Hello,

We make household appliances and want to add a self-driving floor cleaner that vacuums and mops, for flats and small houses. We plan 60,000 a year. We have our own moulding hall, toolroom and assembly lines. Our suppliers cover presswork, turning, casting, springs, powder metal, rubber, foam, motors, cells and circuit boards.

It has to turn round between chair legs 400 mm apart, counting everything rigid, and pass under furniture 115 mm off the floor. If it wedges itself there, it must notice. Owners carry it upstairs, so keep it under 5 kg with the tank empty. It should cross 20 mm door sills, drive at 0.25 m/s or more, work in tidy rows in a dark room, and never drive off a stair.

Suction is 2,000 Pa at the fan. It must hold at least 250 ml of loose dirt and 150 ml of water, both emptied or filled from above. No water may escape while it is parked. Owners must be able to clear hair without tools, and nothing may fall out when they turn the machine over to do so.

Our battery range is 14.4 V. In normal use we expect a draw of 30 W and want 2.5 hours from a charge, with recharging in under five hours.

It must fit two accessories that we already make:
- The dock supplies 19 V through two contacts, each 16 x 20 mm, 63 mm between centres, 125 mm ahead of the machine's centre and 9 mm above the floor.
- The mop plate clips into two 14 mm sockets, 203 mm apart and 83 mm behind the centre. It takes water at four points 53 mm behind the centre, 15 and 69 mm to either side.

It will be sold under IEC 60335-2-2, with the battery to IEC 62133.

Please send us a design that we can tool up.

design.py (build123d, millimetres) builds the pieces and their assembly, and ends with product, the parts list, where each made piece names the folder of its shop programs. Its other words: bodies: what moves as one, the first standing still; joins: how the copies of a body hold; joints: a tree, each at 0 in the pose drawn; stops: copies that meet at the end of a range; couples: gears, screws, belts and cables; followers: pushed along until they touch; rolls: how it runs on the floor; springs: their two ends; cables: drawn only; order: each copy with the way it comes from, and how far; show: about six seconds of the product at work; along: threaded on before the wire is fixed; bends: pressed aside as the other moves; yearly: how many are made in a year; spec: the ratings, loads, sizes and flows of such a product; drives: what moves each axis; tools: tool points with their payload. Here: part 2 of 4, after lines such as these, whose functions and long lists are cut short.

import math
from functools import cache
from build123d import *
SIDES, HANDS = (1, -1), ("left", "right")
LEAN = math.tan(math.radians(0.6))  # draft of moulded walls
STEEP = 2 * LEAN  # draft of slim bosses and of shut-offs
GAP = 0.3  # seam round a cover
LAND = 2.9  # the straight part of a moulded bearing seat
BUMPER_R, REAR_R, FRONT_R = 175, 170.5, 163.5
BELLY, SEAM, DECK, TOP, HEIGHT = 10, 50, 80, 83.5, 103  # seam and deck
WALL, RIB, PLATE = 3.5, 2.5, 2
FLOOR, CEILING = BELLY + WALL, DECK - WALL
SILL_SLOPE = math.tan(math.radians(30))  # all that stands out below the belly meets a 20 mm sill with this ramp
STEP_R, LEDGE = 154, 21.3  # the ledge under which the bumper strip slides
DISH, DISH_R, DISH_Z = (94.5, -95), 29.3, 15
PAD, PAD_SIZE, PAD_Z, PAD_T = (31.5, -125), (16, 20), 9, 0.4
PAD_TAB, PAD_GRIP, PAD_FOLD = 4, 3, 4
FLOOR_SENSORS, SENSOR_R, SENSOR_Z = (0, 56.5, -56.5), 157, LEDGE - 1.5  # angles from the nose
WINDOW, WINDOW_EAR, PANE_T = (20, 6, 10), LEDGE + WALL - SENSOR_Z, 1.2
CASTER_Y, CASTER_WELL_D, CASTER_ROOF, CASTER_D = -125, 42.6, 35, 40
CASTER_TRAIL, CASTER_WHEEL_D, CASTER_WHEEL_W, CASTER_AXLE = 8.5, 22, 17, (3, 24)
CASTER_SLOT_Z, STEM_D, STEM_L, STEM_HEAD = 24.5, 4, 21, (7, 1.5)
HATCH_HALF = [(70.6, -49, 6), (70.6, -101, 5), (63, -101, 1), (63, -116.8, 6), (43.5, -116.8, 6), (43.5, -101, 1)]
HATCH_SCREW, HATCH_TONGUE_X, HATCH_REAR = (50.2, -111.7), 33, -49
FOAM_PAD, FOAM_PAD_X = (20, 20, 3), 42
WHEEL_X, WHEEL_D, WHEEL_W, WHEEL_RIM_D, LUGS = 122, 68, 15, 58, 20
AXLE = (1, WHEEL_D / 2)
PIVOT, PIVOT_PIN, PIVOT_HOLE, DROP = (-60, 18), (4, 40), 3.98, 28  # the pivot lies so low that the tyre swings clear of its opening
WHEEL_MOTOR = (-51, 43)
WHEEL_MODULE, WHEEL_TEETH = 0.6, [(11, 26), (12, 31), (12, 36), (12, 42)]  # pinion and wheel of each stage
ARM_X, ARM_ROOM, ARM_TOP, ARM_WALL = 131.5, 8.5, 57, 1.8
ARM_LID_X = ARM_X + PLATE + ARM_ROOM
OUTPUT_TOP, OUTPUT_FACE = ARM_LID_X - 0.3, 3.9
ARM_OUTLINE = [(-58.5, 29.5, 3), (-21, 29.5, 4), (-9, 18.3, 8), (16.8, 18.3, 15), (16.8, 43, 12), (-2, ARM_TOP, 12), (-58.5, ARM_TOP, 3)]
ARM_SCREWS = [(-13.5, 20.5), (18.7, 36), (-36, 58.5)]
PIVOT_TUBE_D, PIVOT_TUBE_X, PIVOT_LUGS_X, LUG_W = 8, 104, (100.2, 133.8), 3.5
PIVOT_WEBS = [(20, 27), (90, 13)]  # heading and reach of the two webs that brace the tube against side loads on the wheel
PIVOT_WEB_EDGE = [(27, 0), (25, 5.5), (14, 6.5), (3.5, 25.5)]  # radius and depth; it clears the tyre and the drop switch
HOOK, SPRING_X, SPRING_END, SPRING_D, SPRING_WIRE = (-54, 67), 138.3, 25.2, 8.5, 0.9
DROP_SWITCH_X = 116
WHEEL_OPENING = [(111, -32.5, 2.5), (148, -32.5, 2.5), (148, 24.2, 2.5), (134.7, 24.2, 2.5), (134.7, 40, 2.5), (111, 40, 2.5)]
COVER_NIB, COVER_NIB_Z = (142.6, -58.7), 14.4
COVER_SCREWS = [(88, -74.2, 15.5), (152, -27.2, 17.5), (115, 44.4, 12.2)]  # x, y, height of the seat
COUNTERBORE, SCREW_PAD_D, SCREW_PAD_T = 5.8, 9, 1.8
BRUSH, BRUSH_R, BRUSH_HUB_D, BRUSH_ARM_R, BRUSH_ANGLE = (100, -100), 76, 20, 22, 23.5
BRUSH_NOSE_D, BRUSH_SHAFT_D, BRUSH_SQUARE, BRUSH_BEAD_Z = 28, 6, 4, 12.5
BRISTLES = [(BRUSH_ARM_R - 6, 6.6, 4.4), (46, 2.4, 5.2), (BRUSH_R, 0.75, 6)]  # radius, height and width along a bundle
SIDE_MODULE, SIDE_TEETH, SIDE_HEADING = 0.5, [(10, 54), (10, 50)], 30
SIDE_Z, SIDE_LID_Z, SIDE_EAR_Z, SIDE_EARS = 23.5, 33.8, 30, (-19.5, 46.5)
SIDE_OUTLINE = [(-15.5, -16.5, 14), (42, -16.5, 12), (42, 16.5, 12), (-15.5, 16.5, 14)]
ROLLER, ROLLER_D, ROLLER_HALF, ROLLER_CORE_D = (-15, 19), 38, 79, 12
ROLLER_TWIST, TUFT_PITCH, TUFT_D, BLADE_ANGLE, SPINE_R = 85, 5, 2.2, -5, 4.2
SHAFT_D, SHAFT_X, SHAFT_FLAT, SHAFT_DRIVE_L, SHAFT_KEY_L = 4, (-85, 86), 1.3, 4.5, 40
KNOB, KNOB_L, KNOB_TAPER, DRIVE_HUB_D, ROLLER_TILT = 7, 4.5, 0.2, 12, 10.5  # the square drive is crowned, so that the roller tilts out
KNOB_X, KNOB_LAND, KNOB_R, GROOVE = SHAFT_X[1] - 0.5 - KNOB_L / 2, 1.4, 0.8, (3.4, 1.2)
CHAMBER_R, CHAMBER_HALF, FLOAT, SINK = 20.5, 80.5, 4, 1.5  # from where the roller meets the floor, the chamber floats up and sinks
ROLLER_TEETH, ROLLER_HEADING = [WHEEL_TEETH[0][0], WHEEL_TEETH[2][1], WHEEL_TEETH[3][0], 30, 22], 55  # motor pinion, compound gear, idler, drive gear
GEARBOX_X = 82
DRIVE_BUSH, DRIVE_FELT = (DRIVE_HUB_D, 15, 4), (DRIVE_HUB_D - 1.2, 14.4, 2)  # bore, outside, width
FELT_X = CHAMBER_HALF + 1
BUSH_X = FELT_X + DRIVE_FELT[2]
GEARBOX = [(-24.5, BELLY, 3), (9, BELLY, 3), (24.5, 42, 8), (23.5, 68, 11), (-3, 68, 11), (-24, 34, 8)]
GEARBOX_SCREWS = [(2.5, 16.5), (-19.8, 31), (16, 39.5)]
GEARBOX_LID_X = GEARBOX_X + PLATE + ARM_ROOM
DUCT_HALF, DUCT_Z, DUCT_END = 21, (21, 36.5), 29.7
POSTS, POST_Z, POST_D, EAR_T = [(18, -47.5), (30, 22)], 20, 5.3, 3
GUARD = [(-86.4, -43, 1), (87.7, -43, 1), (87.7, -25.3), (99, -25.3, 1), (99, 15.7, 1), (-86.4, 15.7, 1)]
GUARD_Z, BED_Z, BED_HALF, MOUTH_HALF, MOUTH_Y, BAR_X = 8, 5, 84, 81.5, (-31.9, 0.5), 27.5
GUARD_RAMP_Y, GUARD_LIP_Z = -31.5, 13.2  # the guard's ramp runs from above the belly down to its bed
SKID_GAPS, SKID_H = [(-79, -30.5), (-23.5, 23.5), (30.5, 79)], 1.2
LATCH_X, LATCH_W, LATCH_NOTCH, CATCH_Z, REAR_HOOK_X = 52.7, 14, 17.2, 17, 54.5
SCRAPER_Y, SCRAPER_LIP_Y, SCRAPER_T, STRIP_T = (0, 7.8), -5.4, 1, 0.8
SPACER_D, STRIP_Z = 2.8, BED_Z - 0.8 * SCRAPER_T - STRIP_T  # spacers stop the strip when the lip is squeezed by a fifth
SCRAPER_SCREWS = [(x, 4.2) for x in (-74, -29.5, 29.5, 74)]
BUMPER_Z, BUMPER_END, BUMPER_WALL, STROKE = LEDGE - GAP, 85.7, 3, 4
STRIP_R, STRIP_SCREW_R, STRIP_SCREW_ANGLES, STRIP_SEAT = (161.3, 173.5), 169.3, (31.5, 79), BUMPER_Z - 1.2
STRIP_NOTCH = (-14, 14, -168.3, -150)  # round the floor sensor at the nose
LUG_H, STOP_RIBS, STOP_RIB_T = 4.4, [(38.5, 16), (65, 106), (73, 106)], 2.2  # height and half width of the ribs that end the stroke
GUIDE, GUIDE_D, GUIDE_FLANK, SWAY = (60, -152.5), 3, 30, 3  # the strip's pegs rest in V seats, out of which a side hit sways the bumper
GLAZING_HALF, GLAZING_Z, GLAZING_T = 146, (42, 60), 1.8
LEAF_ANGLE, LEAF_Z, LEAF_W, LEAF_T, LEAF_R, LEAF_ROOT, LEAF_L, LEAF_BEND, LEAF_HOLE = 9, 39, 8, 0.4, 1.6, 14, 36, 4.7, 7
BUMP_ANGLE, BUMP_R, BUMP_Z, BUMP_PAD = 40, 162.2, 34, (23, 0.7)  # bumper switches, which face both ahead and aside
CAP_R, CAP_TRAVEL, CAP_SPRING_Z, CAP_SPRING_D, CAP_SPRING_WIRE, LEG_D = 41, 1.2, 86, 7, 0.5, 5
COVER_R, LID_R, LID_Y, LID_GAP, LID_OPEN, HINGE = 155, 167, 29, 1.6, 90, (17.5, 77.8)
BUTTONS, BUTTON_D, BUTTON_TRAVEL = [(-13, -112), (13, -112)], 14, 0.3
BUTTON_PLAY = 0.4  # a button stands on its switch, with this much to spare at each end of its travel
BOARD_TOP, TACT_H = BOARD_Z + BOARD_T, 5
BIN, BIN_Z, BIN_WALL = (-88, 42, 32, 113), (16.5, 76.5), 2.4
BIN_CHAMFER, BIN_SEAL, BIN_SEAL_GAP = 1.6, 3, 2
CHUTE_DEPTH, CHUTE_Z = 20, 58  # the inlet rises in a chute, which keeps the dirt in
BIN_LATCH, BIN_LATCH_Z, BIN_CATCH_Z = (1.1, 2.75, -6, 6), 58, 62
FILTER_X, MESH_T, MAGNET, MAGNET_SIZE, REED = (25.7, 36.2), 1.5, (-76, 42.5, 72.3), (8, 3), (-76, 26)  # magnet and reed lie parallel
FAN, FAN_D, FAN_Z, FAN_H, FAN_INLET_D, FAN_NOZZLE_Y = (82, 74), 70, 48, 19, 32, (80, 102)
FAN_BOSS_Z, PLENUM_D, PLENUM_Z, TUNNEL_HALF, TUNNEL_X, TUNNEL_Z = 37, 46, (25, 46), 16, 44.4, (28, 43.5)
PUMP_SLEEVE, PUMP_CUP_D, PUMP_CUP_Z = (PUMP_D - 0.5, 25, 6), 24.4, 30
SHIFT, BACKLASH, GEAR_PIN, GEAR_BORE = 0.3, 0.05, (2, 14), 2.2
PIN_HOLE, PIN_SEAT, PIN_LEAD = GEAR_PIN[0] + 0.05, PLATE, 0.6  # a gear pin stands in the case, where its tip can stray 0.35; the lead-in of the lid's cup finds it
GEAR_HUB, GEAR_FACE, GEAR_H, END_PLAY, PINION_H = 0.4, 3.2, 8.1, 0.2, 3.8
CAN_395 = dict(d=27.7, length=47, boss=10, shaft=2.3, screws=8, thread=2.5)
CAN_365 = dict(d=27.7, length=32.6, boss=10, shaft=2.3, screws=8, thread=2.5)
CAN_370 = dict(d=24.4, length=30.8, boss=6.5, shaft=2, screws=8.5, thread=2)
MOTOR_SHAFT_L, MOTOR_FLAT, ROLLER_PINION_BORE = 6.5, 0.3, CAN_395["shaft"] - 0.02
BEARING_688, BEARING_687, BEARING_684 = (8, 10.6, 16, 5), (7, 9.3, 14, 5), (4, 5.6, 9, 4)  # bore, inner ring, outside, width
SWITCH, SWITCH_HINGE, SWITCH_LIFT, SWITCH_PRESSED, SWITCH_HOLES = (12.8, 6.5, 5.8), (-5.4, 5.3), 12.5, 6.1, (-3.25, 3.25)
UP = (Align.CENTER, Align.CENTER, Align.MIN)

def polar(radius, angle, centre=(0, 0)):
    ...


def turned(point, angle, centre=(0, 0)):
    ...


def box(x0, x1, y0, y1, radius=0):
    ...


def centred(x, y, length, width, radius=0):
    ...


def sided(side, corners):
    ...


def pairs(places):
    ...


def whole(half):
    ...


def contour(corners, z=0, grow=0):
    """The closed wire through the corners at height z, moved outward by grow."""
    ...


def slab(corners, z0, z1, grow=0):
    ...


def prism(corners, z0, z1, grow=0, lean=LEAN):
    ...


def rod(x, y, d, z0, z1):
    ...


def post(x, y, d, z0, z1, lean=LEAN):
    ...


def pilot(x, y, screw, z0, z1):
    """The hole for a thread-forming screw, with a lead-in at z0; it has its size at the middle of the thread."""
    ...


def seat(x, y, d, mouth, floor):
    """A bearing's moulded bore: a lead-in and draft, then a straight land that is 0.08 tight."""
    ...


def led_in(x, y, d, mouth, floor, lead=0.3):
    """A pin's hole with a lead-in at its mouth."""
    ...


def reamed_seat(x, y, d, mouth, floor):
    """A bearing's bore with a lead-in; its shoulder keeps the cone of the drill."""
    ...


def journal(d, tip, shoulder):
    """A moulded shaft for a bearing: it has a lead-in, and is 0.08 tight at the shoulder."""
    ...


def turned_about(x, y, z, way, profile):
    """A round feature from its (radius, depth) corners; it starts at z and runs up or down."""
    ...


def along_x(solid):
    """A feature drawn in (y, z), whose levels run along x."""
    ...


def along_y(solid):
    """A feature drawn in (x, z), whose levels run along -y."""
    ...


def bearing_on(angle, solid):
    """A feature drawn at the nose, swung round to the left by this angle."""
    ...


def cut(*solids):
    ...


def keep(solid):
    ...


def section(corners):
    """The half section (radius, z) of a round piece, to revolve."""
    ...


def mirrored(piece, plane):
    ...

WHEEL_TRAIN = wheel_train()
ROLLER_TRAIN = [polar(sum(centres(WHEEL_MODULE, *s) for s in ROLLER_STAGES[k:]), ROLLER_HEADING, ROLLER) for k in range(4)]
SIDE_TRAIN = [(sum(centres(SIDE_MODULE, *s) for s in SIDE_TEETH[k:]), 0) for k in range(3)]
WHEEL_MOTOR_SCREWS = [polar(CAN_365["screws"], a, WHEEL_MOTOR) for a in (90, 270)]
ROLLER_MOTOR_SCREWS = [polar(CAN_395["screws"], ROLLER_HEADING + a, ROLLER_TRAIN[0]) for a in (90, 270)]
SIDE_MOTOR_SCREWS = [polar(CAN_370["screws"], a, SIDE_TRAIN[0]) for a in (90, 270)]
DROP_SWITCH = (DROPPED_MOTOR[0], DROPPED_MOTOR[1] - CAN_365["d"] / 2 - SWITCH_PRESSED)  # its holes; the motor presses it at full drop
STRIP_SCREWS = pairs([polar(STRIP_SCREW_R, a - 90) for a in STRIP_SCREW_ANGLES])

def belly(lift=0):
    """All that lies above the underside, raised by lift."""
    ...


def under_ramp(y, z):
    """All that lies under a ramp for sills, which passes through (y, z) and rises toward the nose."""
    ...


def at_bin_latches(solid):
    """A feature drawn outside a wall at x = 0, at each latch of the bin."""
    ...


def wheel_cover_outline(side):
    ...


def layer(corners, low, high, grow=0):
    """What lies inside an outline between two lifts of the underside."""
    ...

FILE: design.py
def make_button():
    """Its stem stands on the switch, at z = 0."""
    top, flange, r = TOP - BOARD_TOP - TACT_H, DECK - BUTTON_PLAY - BOARD_TOP - TACT_H, BUTTON_D / 2
    rest = CEILING + 0.5 + BUTTON_TRAVEL + BUTTON_PLAY - BOARD_TOP - TACT_H
    with BuildPart() as button:
        revolve(section([(0, 0), (1.8, 0), (2, top - 2), (r - 1.6, top - 2), (r - 1.5, rest), (r + 1.5, rest), (r + 1.5, flange), (r, flange), (r - 0.05, top + 0.3, 0.6), (0, top + 0.3)]), Axis.Z)
    return button.part


# Bumper

def glazing_outline(grow=0):
    return box(-GLAZING_HALF - grow, GLAZING_HALF + grow, GLAZING_Z[0] - grow, GLAZING_Z[1] + grow, 4 + grow)


def make_bumper():
    inner = BUMPER_R - BUMPER_WALL
    with BuildPart() as bumper:
        add(Solid.revolve(section([(inner, BUMPER_Z), (BUMPER_R - 1, BUMPER_Z), (BUMPER_R, BUMPER_Z + 1.5), (BUMPER_R, TOP - 1.7, 4), (COVER_R + 6.5, TOP), (COVER_R + 4.5, TOP), (COVER_R + 4.5, DECK + 0.9),
                                   (inner, DECK - 0.45, 1)]), 2 * BUMPER_END, Axis.Z).rotate(Axis.Z, -90 - BUMPER_END))
        for x, y in STRIP_SCREWS:  # lugs for the strip's screws
            lug = slab([(x - 2.2, y + 2.4, 2), (x + 2.2, y + 2.4, 2), (x + 2.6, y - 26), (x - 2.6, y - 26)], BUMPER_Z, BUMPER_Z + LUG_H)
            web = slab(sided(math.copysign(1, x), box(abs(x), abs(x) + 9, y - 12, y + 2)), BUMPER_Z, BUMPER_Z + LUG_H)
            add((lug + web) & rod(0, 0, 2 * inner + 1, BUMPER_Z, TOP))
        for z, half in STOP_RIBS:  # they meet the shells, and take a knock
            r, t = FRONT_R - LEAN * (abs(z - SEAM) - STOP_RIB_T / 2), STOP_RIB_T / 2
            rib = Solid.revolve(section([(r, z - t), (inner + 2, z - t - 0.2), (inner + 2, z + t + 0.2), (r, z + t)]), 140, Axis.Z).rotate(Axis.Z, 200).moved(Location((0, -STROKE, 0)))
            add(rib & rod(0, 0, 2 * inner + 1, 0, TOP) & along_y(prism(box(-half, half, 0, TOP), BUMPER_R, 60)))
        band = Solid.revolve(section(box(inner - BUMP_PAD[1], inner + 0.5, BUMP_Z - 1, BUMP_Z + SWITCH[2] + 1)), 180, Axis.Z).rotate(Axis.Z, 180)
        add([band & slab(centred(x, y, BUMP_PAD[0], 40), 0, TOP) for x, y in pairs([polar(inner, BUMP_ANGLE - 90)])])  # pads that press the switches
        cut(along_y(prism(glazing_outline(-2), BUMPER_R + 1, 60)), along_y(prism(glazing_outline(1), BUMPER_R + 1, 60)) - rod(0, 0, 2 * (BUMPER_R - GLAZING_T), 0, TOP))
        cut(*[rod(x, y, 1.8, BUMPER_Z, BUMPER_Z + LUG_H) for x, y in STRIP_SCREWS])
    return bumper.part


def make_bumper_glazing():
    """Dark, and clear to infrared."""
    with BuildPart() as glazing:
        Cylinder(BUMPER_R, TOP, align=UP)
        Cylinder(BUMPER_R - GLAZING_T, TOP, align=UP, mode=Mode.SUBTRACT)
        keep(along_y(prism(glazing_outline(0.8), BUMPER_R + 1, 60)))
    return glazing.part


def make_bumper_strip():
    inner, outer = STRIP_R
    flank = FLOOR_SENSORS[1]
    with BuildPart() as strip:
        add(Solid.revolve(section([(inner + 0.1, BUMPER_Z - 3.4), (outer - 2, BUMPER_Z - 1.7), (outer, BUMPER_Z - 1), (outer, BUMPER_Z), (inner, BUMPER_Z)]), 180, Axis.Z).rotate(Axis.Z, 180))
        for side in SIDES:
            cut(prism(sided(side, [(160, -7.3), (170.3, -1), (173, -14), (180, -14), (180, 2), (160, 2)]), LEDGE, BELLY, lean=-STEEP))
            add([bearing_on(side * flank, prism(box(-19, 19, -171.4, -150, 4), BUMPER_Z - 0.5, BUMPER_Z - 3.6, lean=0.3)) - post(0, 0, 2 * inner, BUMPER_Z, BELLY, -0.04),  # hood round the floor sensor
                 bearing_on(side * 68.7, prism(box(-10, 10, -170.8, -163.5, 2), BUMPER_Z - 0.5, BUMPER_Z - 3.4, lean=0.4)),  # skid
                 rod(side * GUIDE[0], GUIDE[1], GUIDE_D, BUMPER_Z - 1, LEDGE + RIB)])
            cut(bearing_on(side * flank, prism(box(-16, 16, -169, -150, 2), BELLY, LEDGE)), post(side * BRUSH[0], BRUSH[1], 45.4, BELLY, LEDGE, STEEP))
        cut(prism(box(*STRIP_NOTCH, 2.5), LEDGE, BELLY, lean=-STEEP), *[rod(x, y, 4.6, BELLY, STRIP_SEAT) for x, y in STRIP_SCREWS], *[rod(x, y, 2.4, BELLY, LEDGE) for x, y in STRIP_SCREWS])
    return strip.part


def leaf_spring(hand):
    """A leaf along hand * x, standing on edge."""
    outside, half, top = LEAF_R + LEAF_T, LEAF_ROOT / 2, -LEAF_R - LEAF_T - 1
    tip = polar(LEAF_L, -LEAF_BEND, (half, 0))
    with BuildPart() as leaf:
        add(slab(sided(hand, [(-half + 3, 0), (half, 0, outside), tip, polar(LEAF_T, -90 - LEAF_BEND, tip), (half - LEAF_T * math.tan(math.radians(LEAF_BEND / 2)), -LEAF_T, LEAF_R), (-half + 3, -LEAF_T)]), top - LEAF_W, top))
        add(along_x(slab([(0, top), (0, -LEAF_T, LEAF_R), (LEAF_HOLE + 3.5, -LEAF_T), (LEAF_HOLE + 3.5, 0), (-LEAF_T, 0, outside), (-LEAF_T, top)], 3 - half, half - 3)))
        cut(rod(0, LEAF_HOLE, 2.8, -1, 1))
    return leaf.part


def make_left_leaf_spring():
    return leaf_spring(1)


def make_right_leaf_spring():
    return leaf_spring(-1)


# Covers of the underside

def screw_pads(places):
    add([post(x, y, SCREW_PAD_D, BELLY, z + SCREW_PAD_T) & belly(0.5) for x, y, z in places])
    cut(*[post(x, y, COUNTERBORE + 0.2, 5, z) for x, y, z in places], *[rod(x, y, 2.8, 5, z + 3) for x, y, z in places])


def make_battery_hatch():
    with BuildPart() as hatch:
        add(layer(whole(HATCH_HALF), 0, PLATE))
        screw_pads(pairs([(*HATCH_SCREW, BELLY + 2.2)]))
        tongue = [(HATCH_REAR - 2, BELLY + 1), (HATCH_REAR, BELLY + 1), (HATCH_REAR, FLOOR + PLATE + 0.1), (HATCH_REAR + 1.6, FLOOR + PLATE + 0.1), (HATCH_REAR + 1.2, FLOOR + 3.6), (HATCH_REAR - 1.8, FLOOR + 3.6)]
        add([along_x(slab(tongue, x - 5, x + 5)) for x in (HATCH_TONGUE_X, -HATCH_TONGUE_X)])
        cut(*[slab(centred(x, HATCH_REAR, LATCH_NOTCH, 10, 1.5), 5, BELLY + 0.7) for x in (LATCH_X, -LATCH_X)])
    return hatch.part


def pivot_lug(x):
    return along_x(slab([(PIVOT[0] - 5.5, BELLY), (PIVOT[0] + 5.5, BELLY), (PIVOT[0] + 4.2, PIVOT[1] + 4.5, 4), (PIVOT[0] - 4.2, PIVOT[1] + 4.5, 4)], x - 1, x + 5)) & prism(box(x, x + LUG_W, -70, -50), BELLY, 27) & belly(0.5)


def wheel_cover(side):
    foot, y = DROP_SWITCH[1] - 1.5, DROP_SWITCH[0]
    with BuildPart() as cover:
        add(layer(sided(side, wheel_cover_outline(side)), 0, PLATE))
        screw_pads(COVER_SCREWS)
        cut(prism(WHEEL_OPENING, BELLY - 1, 25, 0.05))
        add(post(*COVER_NIB, 5.4, COVER_NIB_Z + 1.6, COVER_NIB_Z, 1.2))
        cut(along_x(rod(*PIVOT, PIVOT_TUBE_D + 2 * GAP, PIVOT_TUBE_X, PIVOT_LUGS_X[1] + 1)))  # a trough under the arm's tube
        add([pivot_lug(x) for x in PIVOT_LUGS_X])
        add([prism(centred(DROP_SWITCH_X, y, SWITCH[0] + 3.4, SWITCH[2] + 3.4), BELLY + 1, foot + LAND)])  # pocket of the drop switch
        cut(slab(centred(DROP_SWITCH_X, y, SWITCH[0] + 0.2, SWITCH[2] + 0.2), foot, 25), prism(centred(DROP_SWITCH_X, y, SWITCH[0] - 1, SWITCH[2] - 1.6), 25, BELLY + PLATE),
            prism(centred(DROP_SWITCH_X - 7, y, 5, SWITCH[2] - 1.6), 25, BELLY + PLATE), along_x(rod(*PIVOT, PIVOT_HOLE, 90, PIVOT_LUGS_X[1] + LUG_W + 0.5)))
    return cover.part


def make_left_wheel_cover():
    return wheel_cover(1)


def make_right_wheel_cover():
    return mirrored(wheel_cover(-1), Plane.YZ)


def make_charging_pad(folded=True):
    """Its face lies on z = 0; two tabs pass up through the shell and are folded over inside."""
    end, t = PAD_SIZE[1] / 2, PAD_T
    straight = PAD_GRIP + PAD_FOLD + t * (0.75 * math.pi - 2)
    tip = [(end + 2 * t, PAD_GRIP + t, 2 * t), (end + t - PAD_FOLD, PAD_GRIP + t), (end + t - PAD_FOLD, PAD_GRIP), (end + t, PAD_GRIP, t)] if folded else [(end + 2 * t, straight), (end + t, straight)]
    with BuildPart() as pad:
        with BuildSketch():
            RectangleRounded(*PAD_SIZE, 2.5)
        extrude(amount=PAD_T)
        for way in SIDES:
            add(along_x(slab(sided(way, [(end - 1, 0), (end + 2 * t, 0, 2 * t), *tip, (end + t, t, t), (end - 1, t)]), -PAD_TAB / 2, PAD_TAB / 2)))
    return pad.part


def make_sensor_window():
    """A cup, its clear end on z = 0."""
    length, width, height = WINDOW
    with BuildPart() as window:
        add([prism(centred(0, 0, length, width, 1), height, 0, LEAN * (height - WINDOW_EAR)), slab(centred(0, 0, length + 3, 3), WINDOW_EAR, WINDOW_EAR + 1.2)])
        cut(prism(centred(0, 0, length - 2.6, width - 2.1, 0.2), height, PANE_T), *[slab(centred(x, 0, 6.6, 3.2), 0, 0.15) for x in (-4.4, 4.4)])
    return window.part


# Caster, about its swivel axis

def make_caster_fork():
    r, centre, slot = CASTER_D / 2, 26, CASTER_WHEEL_W / 2 + 0.7
    axle_z = CASTER_WHEEL_D / 2
    with BuildPart() as fork:
        revolve(section([(0, centre - r), (r - 0.1, centre - r, r - 0.6), (r + 0.05, CASTER_ROOF - 3), (0, CASTER_ROOF - 3)]), Axis.Z)
        cheeks = whole([(slot + 2, -13.5, 1), (slot + 2, 1.5), (slot + 6.3, 4, 3), (slot + 6.3, 12, 3), (slot + 1, 16.5)])
        add(prism(cheeks, centre, axle_z - 3) - prism(box(-slot, slot, -15, -6), 0, centre) - under_ramp(-6, axle_z - 3))
        room = Solid.revolve(section([(0, centre - r + PLATE), (r - 2.1, centre - r + PLATE, r - 2.6), (r - 1.95, CASTER_ROOF), (0, CASTER_ROOF)]), 360, Axis.Z)
        room += prism(box(-slot - 4.4, slot + 4.4, 5, 11, 1), centre, axle_z + 3.5)
        cut(room - prism(box(-slot - 1.9, slot + 1.9, -8.9, r + 1), 0, CASTER_SLOT_Z + PLATE))
        add(post(0, 0, 9, CASTER_SLOT_Z + 1, CASTER_ROOF - 0.1))
        cut(prism(box(-slot - 0.1, slot + 0.1, -7, r + 2), 0, CASTER_SLOT_Z), post(0, 0, STEM_D + 0.36, CASTER_SLOT_Z - 0.5, CASTER_ROOF),
            slab(centred(0, CASTER_TRAIL, 27, 6), 0, axle_z - 1.2), slab(centred(0, CASTER_TRAIL, CASTER_AXLE[1] + 0.4, CASTER_AXLE[0] - 0.02), 0, axle_z),
            along_x(rod(CASTER_TRAIL, axle_z, CASTER_AXLE[0] - 0.02, -CASTER_AXLE[1] / 2 - 0.2, CASTER_AXLE[1] / 2 + 0.2)))
    return fork.part


def make_caster_roller():
    r, half = CASTER_WHEEL_D / 2, CASTER_WHEEL_W / 2
    with BuildPart() as roller:
        with BuildSketch(Plane.XZ):
            with BuildLine():
                ThreePointArc((r - 1.4, -half), (r, 0), (r - 1.4, half))
                Polyline((r - 1.4, half), (0, half), (0, -half), (r - 1.4, -half))
            make_face()
        revolve(axis=Axis.Z)
        cut(*[post(0, 0, 2 * r - 6, way * half, way) for way in SIDES])
        add([post(0, 0, 7, 0, way * (half + 0.4)) for way in SIDES])
        Cylinder(CASTER_AXLE[0] / 2 + 0.1, 2 * half + 1, mode=Mode.SUBTRACT)
    return roller.part


def make_caster_stem():
    """The head's bearing face lies on z = 0."""
    d, h = STEM_HEAD
    with BuildPart() as stem:
        revolve(section([(0, -h), (d / 2, -h, 0.4), (d / 2, 0), (STEM_D / 2, 0), (STEM_D / 2, STEM_L - 0.5), (STEM_D / 2 - 0.3, STEM_L), (0, STEM_L)]), Axis.Z)
    return stem.part


# Gears: involute, 20 degrees, a tooth on +x

def toothed(teeth, module, shift):
    pitch, angle = module * teeth / 2, math.radians(20)
    base, tip, root = pitch * math.cos(angle), pitch + module * (0.9 + shift), pitch - module * (1.2 - shift)
    involute = lambda a: math.tan(a) - a
    thick = module * (math.pi / 2 + 2 * shift * math.tan(angle)) - BACKLASH
    half = lambda r: math.degrees(thick / 2 / pitch + involute(angle) - involute(math.acos(min(base / r, 1))))
    foot, edges = max(base, root), []
    for k in range(teeth):
        at = lambda r, way, k=k: Vector(polar(r, 360 * k / teeth + way * half(r)))
        for way in SIDES:
            edges.append(Edge.make_three_point_arc(at(foot, way), at((foot + tip) / 2, way), at(tip, way)))
            if foot > root:
                edges.append(Edge.make_line(at(root, way), at(foot, way)))
        edges += [Edge.make_line(at(tip, -1), at(tip, 1)), Edge.make_line(at(root, 1), at(root, -1, k + 1))]
    face = Face(Wire(edges))
    return face if face.normal_at().Z > 0 else -face


def teeth_between(teeth, module, shift, z0, z1):
    extrude(toothed(teeth, module, shift).moved(Location((0, 0, z0))), z1 - z0, dir=(0, 0, 1))


def flatted(d, flat, z0, z1):
    """A round with one flat, which faces +x at this distance from the axis."""
    return rod(0, 0, d, z0, z1) - slab(box(flat, d, -d, d), z0, z1)


def compound_gear(module, wheel, pinion):
    with BuildPart() as gear:
        Cylinder(2.2, GEAR_HUB, align=UP)
        teeth_between(wheel, module, -SHIFT, GEAR_HUB, GEAR_HUB + GEAR_FACE)
        cut(rod(0, 0, module * wheel - 5.5, 0, GEAR_HUB + 1.2) - rod(0, 0, 5.5, 0, GEAR_HUB + 1.2))
        teeth_between(pinion, module, SHIFT, GEAR_HUB + GEAR_FACE, GEAR_H)
        Cylinder(GEAR_BORE / 2, GEAR_H, align=UP, mode=Mode.SUBTRACT)
    return gear.part


def motor_pinion(module, teeth, can):
    with BuildPart() as pinion:
        teeth_between(teeth, module, SHIFT, 0, PINION_H)
        cut(flatted(can["shaft"] - 0.04, can["shaft"] / 2 - MOTOR_FLAT, 0, PINION_H))
    return pinion.part


def make_motor_pinion():
    return motor_pinion(WHEEL_MODULE, WHEEL_TEETH[0][0], CAN_365)


def make_roller_pinion():
    """Steel."""
    with BuildPart() as pinion:
        teeth_between(ROLLER_TEETH[0], WHEEL_MODULE, SHIFT, 0, PINION_H)
        Cylinder(ROLLER_PINION_BORE / 2, PINION_H, align=UP, mode=Mode.SUBTRACT)
    return pinion.part


def make_first_gear():
    return compound_gear(WHEEL_MODULE, WHEEL_TEETH[0][1], WHEEL_TEETH[1][0])


def make_second_gear():
    return compound_gear(WHEEL_MODULE, WHEEL_TEETH[1][1], WHEEL_TEETH[2][0])


def make_third_gear():
    return compound_gear(WHEEL_MODULE, WHEEL_TEETH[2][1], WHEEL_TEETH[3][0])


# Wheel module; z is the distance from the robot's middle

WHEEL_BEARINGS_X = (WHEEL_X, ARM_X + PLATE - BEARING_688[3])
WHEEL_SEATS = [(BEARING_687[2], WHEEL_X, WHEEL_X + BEARING_687[3]), (BEARING_688[2], ARM_X + PLATE, WHEEL_BEARINGS_X[1])]  # size, mouth, shoulder
SOCKET_X, SOCKET_D, SOCKET_FLATS = WHEEL_X - 4.5, 6.4, 5


def two_flats(d, across, z0, z1):
    return post(0, 0, d, z0, z1, STEEP) & prism(centred(0, 0, across, 2 * d), z0, z1)


def make_output_gear():
    """Gear and wheel shaft in one."""
    top, (near, far) = OUTPUT_TOP, WHEEL_BEARINGS_X
    with BuildPart() as gear:
        teeth_between(WHEEL_TEETH[3][1], WHEEL_MODULE, -SHIFT, top - OUTPUT_FACE, top)
        add([post(0, 0, 9.6, top - OUTPUT_FACE, ARM_X + PLATE, STEEP), journal(BEARING_688[0], near + BEARING_687[3], far + BEARING_688[3]),
             journal(BEARING_687[0], near, near + BEARING_687[3]), two_flats(SOCKET_D, SOCKET_FLATS, WHEEL_X, SOCKET_X)])
        cut(rod(0, 0, 20, top - 1.6, top) - rod(0, 0, 9, top - 1.6, top), post(0, 0, 4.2, top, SOCKET_X + 11), pilot(0, 0, 2.6, SOCKET_X, SOCKET_X + 8))
    return gear.part


def make_wheel_hub():
    inner, outer, r = WHEEL_X - WHEEL_W / 2, WHEEL_X + WHEEL_W / 2, WHEEL_RIM_D / 2
    with BuildPart() as hub:
        revolve(section([(0, inner + 1.2), (3.5, inner + 1.2), (3.6, inner), (r - 0.16, inner), (r, outer), (r - 2.6, outer), (r - 2.8, inner + 2.8, 1), (6.6, inner + 2.8),
                         (6.5, WHEEL_X - 0.7), (4.55, WHEEL_X - 0.7), (4.55, WHEEL_X), (0, WHEEL_X)]), Axis.Z)
        with PolarLocations(0, 6):
            add(prism(box(11.5, r - 1, -1, 1), inner + 2, outer - 2))
        with PolarLocations(r, 10):  # keys for the tread
            add(post(0, 0, 2.4, outer, inner + 5), mode=Mode.SUBTRACT)
        cut(two_flats(SOCKET_D + 0.1, SOCKET_FLATS + 0.06, WHEEL_X, SOCKET_X), rod(0, 0, 2.8, inner, WHEEL_X))
    return hub.part


def make_tyre():
    inner, outer, r = WHEEL_X - WHEEL_W / 2, WHEEL_X + WHEEL_W / 2, WHEEL_D / 2
    with BuildPart() as tyre:
        add(rod(0, 0, WHEEL_D, inner, outer))
        for row, (z0, z1) in enumerate(((inner, WHEEL_X), (WHEEL_X, outer))):
            with PolarLocations(0, LUGS, 180 / LUGS * (row + 0.5)):
                add(slab([(r - 1.6, -1.5), (r + 1, -2.1), (r + 1, 2.1), (r - 1.6, 1.5)], z0, z1), mode=Mode.SUBTRACT)
        cut(post(0, 0, WHEEL_RIM_D, outer, inner, 0.16 / WHEEL_W))
        with PolarLocations(WHEEL_RIM_D / 2, 10):
            add(post(0, 0, 2.4, outer, inner + 5))
    return tyre.part


def hook_tab(z0, z1):
    return slab([(HOOK[0] - 4.5, ARM_TOP - 4), (HOOK[0] + 9, ARM_TOP - 4), (HOOK[0] + 3.5, HOOK[1] + 4, 3.5), (HOOK[0] - 4.5, HOOK[1] + 4, 3.5)], z0, z1)


@cache
def make_left_arm_case():
    floor = ARM_X + PLATE
    stop = turned((WHEEL_OPENING[0][1], BELLY + PLATE), DROP, PIVOT)  # the edge through this point meets the wheel cover at full drop
    neck = [polar(27, 200, stop), polar(12, 20, stop), (-30, 40), (PIVOT[0] - 3.5, 40), (PIVOT[0] - 3.5, PIVOT[1])]
    with BuildPart() as case:
        add([slab(ARM_OUTLINE, ARM_X, floor), rod(*WHEEL_MOTOR, CAN_365["d"], ARM_X, floor), hook_tab(ARM_X, floor), slab(neck, ARM_X, floor)])
        add((slab(neck, ARM_X - 1.5, ARM_X) & slab(box(-70, -36, 0, 34), 0, floor)) - rod(*WHEEL_MOTOR, CAN_365["d"] + 0.4, 0, floor))  # the neck is thicker, and has gussets
        add([prism(box(y - 1, y + 1, 23.5, ARM_OUTLINE[0][1] + 1), floor, floor + 6, lean=STEEP) for y in (-51, -45)])
        add([prism(box(0, reach, -PLATE / 2, PLATE / 2), ARM_X, PIVOT_TUBE_X).moved(Location(PIVOT, heading)) & turned_about(*PIVOT, ARM_X, -1, PIVOT_WEB_EDGE) for heading, reach in PIVOT_WEBS])
        add([prism(ARM_OUTLINE, floor, ARM_LID_X, lean=STEEP), post(*PIVOT, PIVOT_TUBE_D, floor, PIVOT_TUBE_X), post(*AXLE, 20, ARM_X, WHEEL_BEARINGS_X[0]), post(*HOOK, 4, floor, ARM_LID_X),
             *[post(y, z, 5.8, ARM_X, ARM_LID_X, STEEP) for y, z in ARM_SCREWS], *[rod(y, z, 5, ARM_X - 1, ARM_X) for y, z in WHEEL_TRAIN[2:4]]])  # the first gear's pin stops on the motor
        cut(prism(ARM_OUTLINE, ARM_LID_X, floor, -ARM_WALL) - [post(y, z, 5.8, ARM_X, ARM_LID_X, STEEP) for y, z in ARM_SCREWS])
        cut(*[reamed_seat(*AXLE, *sizes) for sizes in WHEEL_SEATS], post(*AXLE, 13.3, floor, WHEEL_X, 2 * STEEP), rod(*PIVOT, PIVOT_PIN[0] + 0.2, PIVOT_TUBE_X, floor),
            rod(*WHEEL_MOTOR, CAN_365["boss"] + 0.1, ARM_X, floor), *[rod(y, z, 2.8, ARM_X, floor) for y, z in WHEEL_MOTOR_SCREWS],
            *[led_in(y, z, PIN_HOLE, floor, floor - PIN_SEAT) for y, z in WHEEL_TRAIN[1:4]], *[pilot(y, z, 2.2, ARM_LID_X, ARM_X + 1.2) for y, z in ARM_SCREWS])
    return case.part


def lap(outline, wall, z, screws):
    """The lip of a gear lid, which laps inside the case's wall to keep the grease in."""
    return slab(outline, z - 0.8, z, -wall - 0.15) - slab(outline, z - 0.8, z, -wall - 1.15) - [rod(x, y, d, z - 1, z) for x, y, d in screws]


def pin_cups(places, z):
    """Blind holes for the gear pins in a lid whose inner face lies at z."""
    depth = GEAR_PIN[1] - PIN_SEAT - ARM_ROOM + END_PLAY
    add([rod(x, y, 5, z + 1, z + depth + 1) for x, y in places])
    cut(*[led_in(x, y, PIN_HOLE, z, z + depth, PIN_LEAD) for x, y in places])


def pinion_peg(place, wall, way):
    """It stands on the wall that faces the motor, and keeps the pinion on its shaft."""
    return post(*place, 3, wall, wall + way * (PLATE + ARM_ROOM - MOTOR_SHAFT_L - 0.4), STEEP)


@cache
def make_left_arm_lid():
    outside = ARM_LID_X + PLATE
    with BuildPart() as lid:
        add([slab(ARM_OUTLINE, ARM_LID_X, outside, -0.1), hook_tab(ARM_LID_X, outside), *[rod(y, z, 5.4, ARM_LID_X, outside) for y, z in ARM_SCREWS]])
        add(lap(ARM_OUTLINE, ARM_WALL, ARM_LID_X, [(y, z, 6.4) for y, z in ARM_SCREWS] + [(*AXLE, 31), (*WHEEL_TRAIN[2], 21.5)]))
        add(pinion_peg(WHEEL_MOTOR, ARM_LID_X, -1))
        pin_cups(WHEEL_TRAIN[1:4], ARM_LID_X)
        cut(*[rod(y, z, 2.4, ARM_LID_X, outside) for y, z in ARM_SCREWS])
    return lid.part


def make_right_arm_case():
    return mirrored(make_left_arm_case(), Plane.XY)


def make_right_arm_lid():
    return mirrored(make_left_arm_lid(), Plane.XY)


def coil(outer, wire, length):
    with BuildPart() as spring:
        Cylinder(outer / 2, length, align=UP)
        Cylinder(outer / 2 - wire, length, align=UP, mode=Mode.SUBTRACT)
    return spring.part


SPRING_START = HOOK[0] + 2
SPRING_L = SPRING_END - SPRING_START


def make_suspension_spring():
    return coil(SPRING_D, SPRING_WIRE, SPRING_L)


def make_cap_spring():
    return coil(CAP_SPRING_D, CAP_SPRING_WIRE, CAP_SPRING_Z - DECK)


# Side drive, about the brush's axis, the motor toward +x

SIDE_FLOOR, SIDE_FACE = SIDE_LID_Z - ARM_ROOM, 3.6


def make_side_case():
    with BuildPart() as case:
        add([prism(SIDE_OUTLINE, SIDE_LID_Z, SIDE_Z), post(0, 0, BRUSH_NOSE_D, SIDE_Z, DISH_Z)])
        add([prism(centred(u - math.copysign(1.2, u), 0, 9.4, 7, 3), SIDE_LID_Z, SIDE_EAR_Z) for u in SIDE_EARS])
        cut(prism(SIDE_OUTLINE, SIDE_LID_Z, SIDE_FLOOR, -ARM_WALL), post(0, 0, BRUSH_NOSE_D - 3.2, DISH_Z, SIDE_Z))
        add([post(0, 0, 10, SIDE_Z, DISH_Z + 1.5), rod(0, 0, 9, SIDE_FLOOR, SIDE_FLOOR + 0.6), pinion_peg(SIDE_TRAIN[0], SIDE_FLOOR, 1), rod(*SIDE_TRAIN[1], 5, SIDE_FLOOR - PIN_SEAT - 1, SIDE_Z)])
        cut(post(0, 0, BRUSH_SHAFT_D + 0.2, SIDE_FLOOR + 0.6, DISH_Z), led_in(*SIDE_TRAIN[1], PIN_HOLE, SIDE_FLOOR, SIDE_FLOOR - PIN_SEAT), *[rod(u, 0, 2.8, SIDE_EAR_Z, SIDE_LID_Z) for u in SIDE_EARS])
    return case.part

def make_side_lid():
    top = SIDE_LID_Z + PLATE
    with BuildPart() as lid:
        add([slab(SIDE_OUTLINE, SIDE_LID_Z, top), *[slab(centred(u - math.copysign(1.2, u), 0, 9.4, 7, 3), SIDE_LID_Z, top) for u in SIDE_EARS]])
        add([lap(SIDE_OUTLINE, ARM_WALL, SIDE_LID_Z, [(*SIDE_TRAIN[1], 32)]), post(-2.5, 0, 3, SIDE_LID_Z, SIDE_FLOOR + 0.7 + SIDE_FACE + END_PLAY)])  # the peg holds the output gear down
        pin_cups(SIDE_TRAIN[1:2], SIDE_LID_Z)
        cut(rod(*SIDE_TRAIN[0], CAN_370["boss"] + 0.1, SIDE_LID_Z, top), *[rod(x, y, 2.2, SIDE_LID_Z, top) for x, y in SIDE_MOTOR_SCREWS],
            *[rod(u, 0, 2.8, SIDE_LID_Z, top) for u in SIDE_EARS])
    return lid.part


def make_side_pinion():
    return motor_pinion(SIDE_MODULE, SIDE_TEETH[0][0], CAN_370)


def make_side_gear():
    return compound_gear(SIDE_MODULE, SIDE_TEETH[0][1], SIDE_TEETH[1][0])


def brush_square(size, tip):
    """The square that drives a brush; a waist 0.2 deep in its flats takes the hub's bead."""
    waist = along_y(rod(size / 2 + 0.55, BRUSH_BEAD_Z, 1.6, -3, 3))
    return prism(centred(0, 0, size, size, 0.5), DISH_Z + 1, tip) - [waist.rotate(Axis.Z, 90 * k) for k in range(4)]


def make_side_output_gear():
    low = SIDE_FLOOR + 0.7
    with BuildPart() as gear:
        teeth_between(SIDE_TEETH[1][1], SIDE_MODULE, -SHIFT, low, low + SIDE_FACE)
        add([post(0, 0, BRUSH_SHAFT_D, low, DISH_Z + 1), brush_square(BRUSH_SQUARE, BELLY)])
        cut(rod(0, 0, 20, low + 2, low + SIDE_FACE) - rod(0, 0, 9, low, SIDE_LID_Z), post(0, 0, 2.6, SIDE_LID_Z, DISH_Z + 2))
    return gear.part


def make_bristle_bundle():
    """It lies along +x from the brush's axis, as the floor bends it; free, it is straight and its tip hangs 2.5 lower."""
    def strands(x, z, width):
        ridge = [(width * (k / 10 - 0.5), 0.75 if k % 2 else 0.35) for k in range(11)]
        return Wire.make_polygon([(x, y, z + h) for y, h in ridge] + [(x, y, z - h) for y, h in ridge[::-1]])
    with BuildPart() as bundle:
        add(Solid.make_loft([strands(*sizes) for sizes in BRISTLES], ruled=True))
    return bundle.part


def make_brush_hub():
    r = BRUSH_HUB_D / 2
    with BuildPart() as hub:
        revolve(section([(0, 7.7), (4.2, 7.7), (4.2, 7.4), (5, 7.4), (r, 10, 2), (r, DISH_Z + 1), (r - 2, DISH_Z + 1), (r - 2.2, 11.5), (4.7, 11), (4.5, DISH_Z + 1), (0, DISH_Z + 1)]), Axis.Z)
        with PolarLocations(0, 3):
            add(along_y(slab([(r - 2, 8.6), (13.5, 8.2), (16, 4.9), (BRUSH_ARM_R, 4.3), (BRUSH_ARM_R, 7.8), (17.5, 8.4), (14.5, 11.4), (r - 2, 12)], -3, 3)))
            add(make_bristle_bundle(), mode=Mode.SUBTRACT)
        cut(brush_square(BRUSH_SQUARE - 0.05, BELLY - 0.2))  # the soft socket stretches over the square, and pulls off with about 20 N
    return hub.part


# Roller, about the x axis

def twisted(corners, angle, half, turn):
    """A V-shaped sweep of a section (across, radius), which points down at angle 0 and turns to the rear toward both ends."""
    steps = [k / 8 for k in range(9)]
    at = lambda way, t: Wire.make_polygon([(way * half * t, y, -r) for y, r, *_ in corners]).rotate(Axis.X, angle + turn * t)
    return [Solid.make_loft([at(way, t) for t in steps]) for way in SIDES]


TUFTS_X = [way * x for x in (TUFT_PITCH * (k + 0.5) for k in range(int(ROLLER_HALF / TUFT_PITCH) + 1)) if abs(x - BAR_X) > 2 and x < ROLLER_HALF - 1.2 for way in SIDES]
ROW_ANGLES = [BLADE_ANGLE - 60 + 120 * k for k in range(3)]


@cache
def make_tuft_row():
    """Nylon tufts on a spine, which is bonded into a groove of the roller's body."""
    with BuildPart() as row:
        add(twisted(box(-1.35, 1.35, SPINE_R + 0.02, 6.4), 0, ROLLER_HALF - 0.5, ROLLER_TWIST))
        add([rod(x, 0, TUFT_D, -SPINE_R - 1, -ROLLER_D / 2).rotate(Axis.X, ROLLER_TWIST * abs(x) / ROLLER_HALF) for x in TUFTS_X])
    return row.part


def make_roller_shaft():
    """A flat and a groove key the knob, and a second flat the body."""
    with BuildPart() as shaft:
        add(along_x(rod(0, 0, SHAFT_D, *SHAFT_X)))
        chamfer(shaft.edges().filter_by(GeomType.CIRCLE), 0.2)
        cut(slab(box(SHAFT_X[1] - SHAFT_DRIVE_L, SHAFT_X[1] + 1, -5, 5), SHAFT_FLAT, 5), slab(centred(0, 0, SHAFT_KEY_L, 10), SHAFT_FLAT, 5),
            along_x(rod(0, 0, 10, KNOB_X - GROOVE[1] / 2, KNOB_X + GROOVE[1] / 2) - rod(0, 0, GROOVE[0], 0, 100)))
    return shaft.part


def make_drive_knob():
    """Its crown lies on x = 0."""
    with BuildPart() as knob:
        square = centred(0, 0, KNOB, KNOB, KNOB_R)
        add(along_x(slab(square, -KNOB_LAND / 2, KNOB_LAND / 2)))
        add([along_x(prism(square, way * KNOB_LAND / 2, way * KNOB_L / 2, lean=KNOB_TAPER)) for way in SIDES])
        cut(make_roller_shaft().moved(Location((-KNOB_X, 0, 0))))
    return knob.part


@cache
def make_roller_body():
    r = ROLLER_D / 2
    with BuildPart() as body:
        add(along_x(rod(0, 0, ROLLER_CORE_D, -ROLLER_HALF, ROLLER_HALF)))
        for k in range(3):
            add(twisted([(-0.9, 5), (0.9, 5), (0.5, r), (-0.5, r)], BLADE_ANGLE + 120 * k, ROLLER_HALF - 0.5, ROLLER_TWIST))
        cut(*[along_x(rod(0, 0, 2 * ROLLER_D, x - 1.6, x + 1.6) - rod(0, 0, 22, x - 2, x + 2)) for x in (BAR_X, -BAR_X)])  # notches pass the guard's bars
        for angle in ROW_ANGLES:  # grooves with a lead-in take the tuft rows
            cut(*twisted(whole([(1.4, SPINE_R), (1.45, 5.2), (2.7, 7)]), angle, ROLLER_HALF + 0.5, ROLLER_TWIST * (ROLLER_HALF + 0.5) / (ROLLER_HALF - 0.5)))
        cut(make_roller_shaft())
    return body.part


def make_bearing_block():
    """The flange keeps hair out of the 684 bearing."""
    depth, foot = -SHAFT_X[0] - CHAMBER_HALF, BELLY - ROLLER[1]
    with BuildPart() as block:
        add([prism([(-6.5, foot), (6.5, foot), (6.3, 6.4, 6), (-6.3, 6.4, 6)], -0.2, depth), rod(0, 0, 17, -1.3, -0.2)])
        cut(seat(0, 0, BEARING_684[2], depth, depth - BEARING_684[3]), rod(0, 0, 6.4, -2, depth), prism(centred(0, foot + 2.2, 9, 1.6), depth, 0.5))
    return block.part


def make_idler():
    with BuildPart() as idler:
        teeth_between(ROLLER_TEETH[3], WHEEL_MODULE, -SHIFT, 0, GEAR_FACE)
        Cylinder(2.2, GEAR_FACE + 0.6, align=UP)
        Cylinder(GEAR_BORE / 2, GEAR_H, align=UP, mode=Mode.SUBTRACT)
    return idler.part


DRIVE_TEETH_X = GEARBOX_LID_X - END_PLAY - GEAR_FACE - 0.6
DRIVE_BEARING_X = GEARBOX_LID_X + 0.3


def make_drive_gear():
    """Its square socket takes the roller's knob, and its stub a 684 bearing."""
    top, mouth, square = DRIVE_TEETH_X + GEAR_FACE, CHAMBER_HALF - 0.2, centred(0, 0, KNOB, KNOB, KNOB_R)
    with BuildPart() as gear:
        teeth_between(ROLLER_TEETH[4], WHEEL_MODULE, SHIFT, DRIVE_TEETH_X, top)
        add([post(0, 0, DRIVE_HUB_D - 0.12, DRIVE_TEETH_X, mouth, 1.3 * LEAN), rod(0, 0, 5.4, top, DRIVE_BEARING_X), rod(0, 0, BEARING_684[0] + 0.04, top, DRIVE_BEARING_X + BEARING_684[3])])
        cut(prism(square, mouth, top - PLATE, 0.14) - post(0, 0, 2, top, SHAFT_X[1] + GAP), prism(square, mouth, mouth + 0.6, 0.5, 0.8), post(0, 0, 1.6, DRIVE_BEARING_X + BEARING_684[3], top - 0.5))
    return gear.part


def make_drive_bush():
    return ring(*DRIVE_BUSH)


def make_felt_seal():
    """It keeps grit and hair from the bush.."""
    return ring(*DRIVE_FELT)


# Chamber and guard

def chamber_profile(r):
    y, z = ROLLER
    return [(y - r - 0.2, BELLY), (y + r + 0.2, BELLY), (y + r - 0.2, z + r, r - 0.5), (y - r + 0.2, z + r, r - 0.5)]


def duct_passage():
    return along_y(prism(box(-DUCT_HALF, DUCT_HALF, *DUCT_Z, 2), -DUCT_END - 40, -ROLLER[0] - 3, 0.4))


def gearbox_room():
    """What the side core of the gearbox forms."""
    floor = GEARBOX_X + PLATE
    room = prism(GEARBOX, GEARBOX_LID_X, floor, -PLATE) + post(*ROLLER, 15.6, GEARBOX_LID_X, floor) - [post(y, z, 5.4, floor - 1, GEARBOX_LID_X + 1) for y, z in GEARBOX_SCREWS]
    room -= post(*polar(-3.4, ROLLER_HEADING, ROLLER_TRAIN[2]), 3, floor - 1, DRIVE_TEETH_X - END_PLAY, STEEP)  # a peg keeps the idler on its track
    room -= post(*ROLLER, DRIVE_BUSH[1] + 2.8, floor - 1, BUSH_X + DRIVE_BUSH[2], STEEP)
    holes = [seat(*ROLLER, DRIVE_BUSH[1], BUSH_X + DRIVE_BUSH[2], BUSH_X), rod(*ROLLER, DRIVE_FELT[1], FELT_X, BUSH_X), rod(*ROLLER, DRIVE_HUB_D + 0.4, CHAMBER_HALF - 1, FELT_X),
             rod(*ROLLER_TRAIN[0], CAN_395["boss"] + 0.1, GEARBOX_X, floor), *[rod(y, z, 2.8, GEARBOX_X, floor) for y, z in ROLLER_MOTOR_SCREWS],
             *[led_in(y, z, PIN_HOLE, floor, floor - PIN_SEAT) for y, z in ROLLER_TRAIN[1:3]], *[pilot(y, z, 2.2, GEARBOX_LID_X, floor) for y, z in GEARBOX_SCREWS]]
    return [along_x(solid) for solid in (room, *holes)]


def motor_seat():
    return along_x(rod(*ROLLER_TRAIN[0], CAN_395["d"] + 0.4, -130, GEARBOX_X))


@cache
def make_roller_chamber():
    front, rear = ROLLER[0] - CHAMBER_R - PLATE, ROLLER[0] + CHAMBER_R + PLATE
    with BuildPart() as chamber:
        add(along_x(slab(chamber_profile(CHAMBER_R + PLATE), -90, 90)) & prism(box(-CHAMBER_HALF - 2.6, CHAMBER_HALF + 3.2, -60, 60), BELLY, TOP))
        add(along_x(slab(GEARBOX, 70, GEARBOX_LID_X)) & prism(box(CHAMBER_HALF + 0.2, 120, -60, 60), BELLY, TOP))
        add(prism(box(-DUCT_HALF - 2.7, DUCT_HALF + 2.7, ROLLER[0], DUCT_END + 5), DUCT_Z[0] - RIB, DUCT_Z[1] + RIB) & slab(box(-50, 50, -50, DUCT_END), 0, TOP))
        for x, y in pairs(POSTS):  # ears that slide on the shell's posts
            add(slab(box(x - 5, x + 5, min(y - 4.6, rear - 2), max(y + 4.6, front + 2), 1), POST_Z, POST_Z + EAR_T))
        for side in SIDES:  # catches of the guard's latches and hooks
            add([prism(box(side * LATCH_X - 9.5, side * LATCH_X + 9.5, -45.5, front + 1), FLOOR + 0.5, CATCH_Z), prism(centred(side * REAR_HOOK_X, rear, 10, 2), BELLY, CATCH_Z)])
            cut(prism(box(side * LATCH_X - 7.6, side * LATCH_X + 7.6, -42.9, front - 0.2), CATCH_Z + 1, BELLY))
        cut(along_x(slab(chamber_profile(CHAMBER_R), -90, 90)) & prism(box(-CHAMBER_HALF, CHAMBER_HALF, -60, 60), BELLY, TOP), duct_passage(), *gearbox_room(), motor_seat(),
            along_x(slab([(ROLLER[0] - 6.6, BELLY), (ROLLER[0] + 6.6, BELLY), (ROLLER[0] + 6.4, ROLLER[1] + 6.45, 6), (ROLLER[0] - 6.4, ROLLER[1] + 6.45, 6)], -90, -70)),
            *[rod(x, y, POST_D + 0.4, BELLY, SEAM) for x, y in pairs(POSTS)])
    return chamber.part


def make_gearbox_lid():
    outside, shoulder = GEARBOX_LID_X + PLATE, DRIVE_BEARING_X + BEARING_684[3]
    with BuildPart() as lid:
        add([slab(GEARBOX, GEARBOX_LID_X, outside), post(*ROLLER, 13, GEARBOX_LID_X, shoulder + 1.5),
             lap(GEARBOX, PLATE, GEARBOX_LID_X, [(y, z, 6.4) for y, z in GEARBOX_SCREWS] + [(*ROLLER, 18)]), pinion_peg(ROLLER_TRAIN[0], GEARBOX_LID_X, -1)])
        pin_cups(ROLLER_TRAIN[1:3], GEARBOX_LID_X)
        cut(seat(*ROLLER, BEARING_684[2], GEARBOX_LID_X, shoulder), rod(*ROLLER, 7, GEARBOX_LID_X, shoulder + 0.4),
            *[rod(y, z, 2.4, GEARBOX_LID_X, outside) for y, z in GEARBOX_SCREWS])
    return lid.part


def make_guard():
    front, rear, wall = GUARD[0][1], GUARD[-1][1], ROLLER[0] + CHAMBER_R
    with BuildPart() as guard:
        add([slab(GUARD, GUARD_Z, BELLY), slab(GUARD, BELLY, GUARD_LIP_Z) & along_x(slab([(front - 1, BELLY), (front - 1, GUARD_LIP_Z), (front + 1.5, GUARD_LIP_Z), (-38.1, BELLY + 0.8), (-38.1, BELLY)], -90, 90))])
        add(along_x(slab([(-38, GUARD_Z), (-38, BED_Z), (SCRAPER_Y[1] + 0.5, BED_Z), (rear - 0.2, GUARD_Z)], -90, 90)) & prism(box(-BED_HALF - 0.2, BED_HALF + 0.2, -60, 60), GUARD_Z, 0))
        cut(along_x(slab([(MOUTH_Y[0], BED_Z + PLATE), (8, BED_Z + PLATE), (13, BELLY - 1), (13, FLOOR), (MOUTH_Y[0] - 0.15, FLOOR)], -MOUTH_HALF, MOUTH_HALF)),
            prism(box(-MOUTH_HALF, MOUTH_HALF, *MOUTH_Y), BED_Z + PLATE, 0))
        add([prism(box(-MOUTH_HALF - 0.5, MOUTH_HALF + 0.5, wall, wall + 1.6), BED_Z + 1, BELLY, lean=STEEP), *[rod(x, y, 4, BED_Z + 1, BELLY - 0.5) for x, y in SCRAPER_SCREWS],
             *[rod(x, y, SPACER_D, STRIP_Z + STRIP_T, BED_Z + 1) for x, y in SCRAPER_SCREWS],
             *[slab(centred(x, sum(MOUTH_Y) / 2, 2, MOUTH_Y[1] - MOUTH_Y[0] + 2), BED_Z, BED_Z + 2.4) for x in (BAR_X, -BAR_X)]])
        cut(under_ramp(GUARD_RAMP_Y, BED_Z), *[slab(box(*gap, front, MOUTH_Y[0] + 1), 0, BED_Z + SKID_H) for gap in SKID_GAPS])  # the ramp runs out in four skids
        on_ramp = lambda y: (y, BED_Z + (GUARD_RAMP_Y - y) * SILL_SLOPE)
        for side in SIDES:
            x = side * LATCH_X
            cut(prism(box(x - LATCH_NOTCH / 2, x + LATCH_NOTCH / 2, front - 1, -38), GUARD_Z, FLOOR))
            tab = [(-42.6, 11.2), (-46.8, GUARD_LIP_Z), (-46.8, BELLY + SINK + 0.1), (-41.2, 8.5)]  # it is a ramp too
            spring = [on_ramp(-37.9), (-37.9, BELLY), (-38.1, 27, 1.9), (-42.4, 27, 1.9), *tab, (-41, 25.7, 0.6), (-39.4, 25.7, 0.6), on_ramp(-39.2)]
            add([along_x(slab(spring, x - 8, x + 8)) & prism(centred(x, -42, LATCH_W, 20), GUARD_Z, 30), along_x(slab([(-42.2, CATCH_Z), (-43.7, CATCH_Z), (-43.7, CATCH_Z + 0.5), (-42.2, CATCH_Z + 3)], x - 3, x + 3))])
            cut(prism(box(x - 3.4, x + 3.4, -44.3, -42.5), GUARD_Z, GUARD_LIP_Z, lean=STEEP))
            x, y = side * REAR_HOOK_X, wall + PLATE + 1.1
            add(along_x(slab([(y, BED_Z + 1), (y + 1.6, BED_Z + 1.5), (y + 1.2, CATCH_Z + 3), (y + 0.2, CATCH_Z + 3), (y - 0.9, CATCH_Z + 0.5), (y - 0.9, CATCH_Z), (y + 0.15, CATCH_Z)], x - 3, x + 3))
                & prism(centred(x, y, 4.4, 8), BED_Z, 25, lean=STEEP))
            cut(prism(box(x - 2.6, x + 2.6, y - 1.6, y + 0.1), BED_Z, BELLY + 1, lean=STEEP))
        cut(*[rod(x, y, 1.3, STRIP_Z, BELLY) for x, y in SCRAPER_SCREWS])
    return guard.part


def make_scraper_lip():
    low = BED_Z - SCRAPER_T
    with BuildPart() as lip:
        add(along_x(slab([(SCRAPER_Y[1], BED_Z), (SCRAPER_Y[0] - 0.5, BED_Z), (SCRAPER_LIP_Y, SCRAPER_T), (SCRAPER_LIP_Y, 0), (SCRAPER_Y[0] - 0.1, low), (SCRAPER_Y[1], low)], -BED_HALF, BED_HALF)))
        cut(*[rod(x, y, SPACER_D + 0.3, 0, BED_Z) for x, y in SCRAPER_SCREWS])
    return lip.part


def make_scraper_strip():
    with BuildPart() as strip:
        with BuildSketch():
            add(Face(contour(box(-BED_HALF, BED_HALF, *SCRAPER_Y, 0.5))))
            with Locations(*SCRAPER_SCREWS):
                Circle(0.9, mode=Mode.SUBTRACT)
        extrude(amount=STRIP_T)
    return strip.part


# Air way

GASKET_T, GASKET_W = 4, 4
DUCT_GASKET = (2 * DUCT_HALF, DUCT_Z[1] - DUCT_Z[0])
TUNNEL_GASKET = (2 * TUNNEL_HALF, TUNNEL_Z[1] - TUNNEL_Z[0])
FAN_GASKET = (PLENUM_D - 8, PLENUM_D, 3)
FILTER_GASKET = (66, 46)
BIN_MIDDLE = ((BIN[0] + BIN[1]) / 2, (BIN[2] + BIN[3]) / 2)


def foam_frame(length, width):
    with BuildPart() as frame:
        with BuildSketch():
            RectangleRounded(length + 2 * GASKET_W, width + 2 * GASKET_W, 2 + GASKET_W)
            RectangleRounded(length, width, 2, mode=Mode.SUBTRACT)
        extrude(amount=GASKET_T)
    return frame.part


def make_filter_gasket():
    return foam_frame(*FILTER_GASKET)


def bin_seal_outline(grow=0):
    inset = BIN_WALL + BIN_SEAL_GAP - grow
    return centred(0, 0, BIN[1] - BIN[0] - 2 * inset, BIN[3] - BIN[2] - 2 * inset, 1 + grow)


def make_bin_seal():
    """It is squeezed by a third between the lid's lip and the bin."""
    with BuildPart() as seal:
        with BuildSketch():
            add(Face(contour(bin_seal_outline(BIN_SEAL))))
            add(Face(contour(bin_seal_outline())), mode=Mode.SUBTRACT)
        extrude(amount=BIN_SEAL)
    return seal.part


def make_pump_sleeve():
    """It is stretched over the pump's motor, and the cup squeezes it by a fifth."""
    return ring(*PUMP_SLEEVE)


def make_duct_gasket():
    """Soft foam, 4 kPa as fitted, so that the chamber's own weight slides it on the bin."""
    return foam_frame(*DUCT_GASKET)


def make_outlet_gasket():
    return foam_frame(*TUNNEL_GASKET)


def make_fan_gasket():
    with BuildPart() as ring:
        Cylinder(FAN_GASKET[1] / 2, FAN_GASKET[2], align=UP)
        Cylinder(FAN_GASKET[0] / 2, FAN_GASKET[2], align=UP, mode=Mode.SUBTRACT)
    return ring.part


def make_battery_pad():
    with BuildPart() as pad:
        with BuildSketch():
            RectangleRounded(*FOAM_PAD[:2], 2)
        extrude(amount=FOAM_PAD[2])
    return pad.part


def bin_ports():
    """Inlet in the front wall, outlet in the left wall."""
    return (along_y(slab(box(1 - DUCT_HALF, DUCT_HALF - 1, *[z + (FLOAT - SINK) / 2 for z in DUCT_Z], 2), 10, -BIN[2] - BIN_WALL - 1)),
            along_x(slab(box(FAN[1] - TUNNEL_HALF, FAN[1] + TUNNEL_HALF, *TUNNEL_Z, 2), BIN[1] - BIN_WALL - 1, BIN[1] + 40)))


def make_dust_bin():
    low, high = BIN_Z
    with BuildPart() as tub:
        add([prism(box(*BIN, 4), high, low + BIN_CHAMFER), prism(box(*BIN, 4), low + BIN_CHAMFER, low, -LEAN * (high - low - BIN_CHAMFER), 1)])  # the chamfer leads it past the gaskets
        add(at_bin_latches(prism(box(-1, 1, -4, 4), high, BIN_CATCH_Z)))  # catches of the lid's latches
        chute = box(-DUCT_HALF, DUCT_HALF, BIN[2] - 10, BIN[2] + CHUTE_DEPTH, 2)
        cut(prism(box(*BIN, 4), high, low + BIN_WALL, -BIN_WALL) - (prism(chute, low, CHUTE_Z, 1.9) - prism(chute, CHUTE_Z, low, 0.1)), prism(box(*BIN, 4), high, high - 1, 0.7 - BIN_WALL, 1))
        for y in (BIN[2] + BIN_WALL + 1.1, BIN[3] - BIN_WALL - 1.1):  # rails of the filter
            add(prism(centred(FILTER_X[0] - MESH_T - 1.3, y, 2.6, 4.6), low + 1, high - 4))
        cut(*bin_ports())
    return tub.part
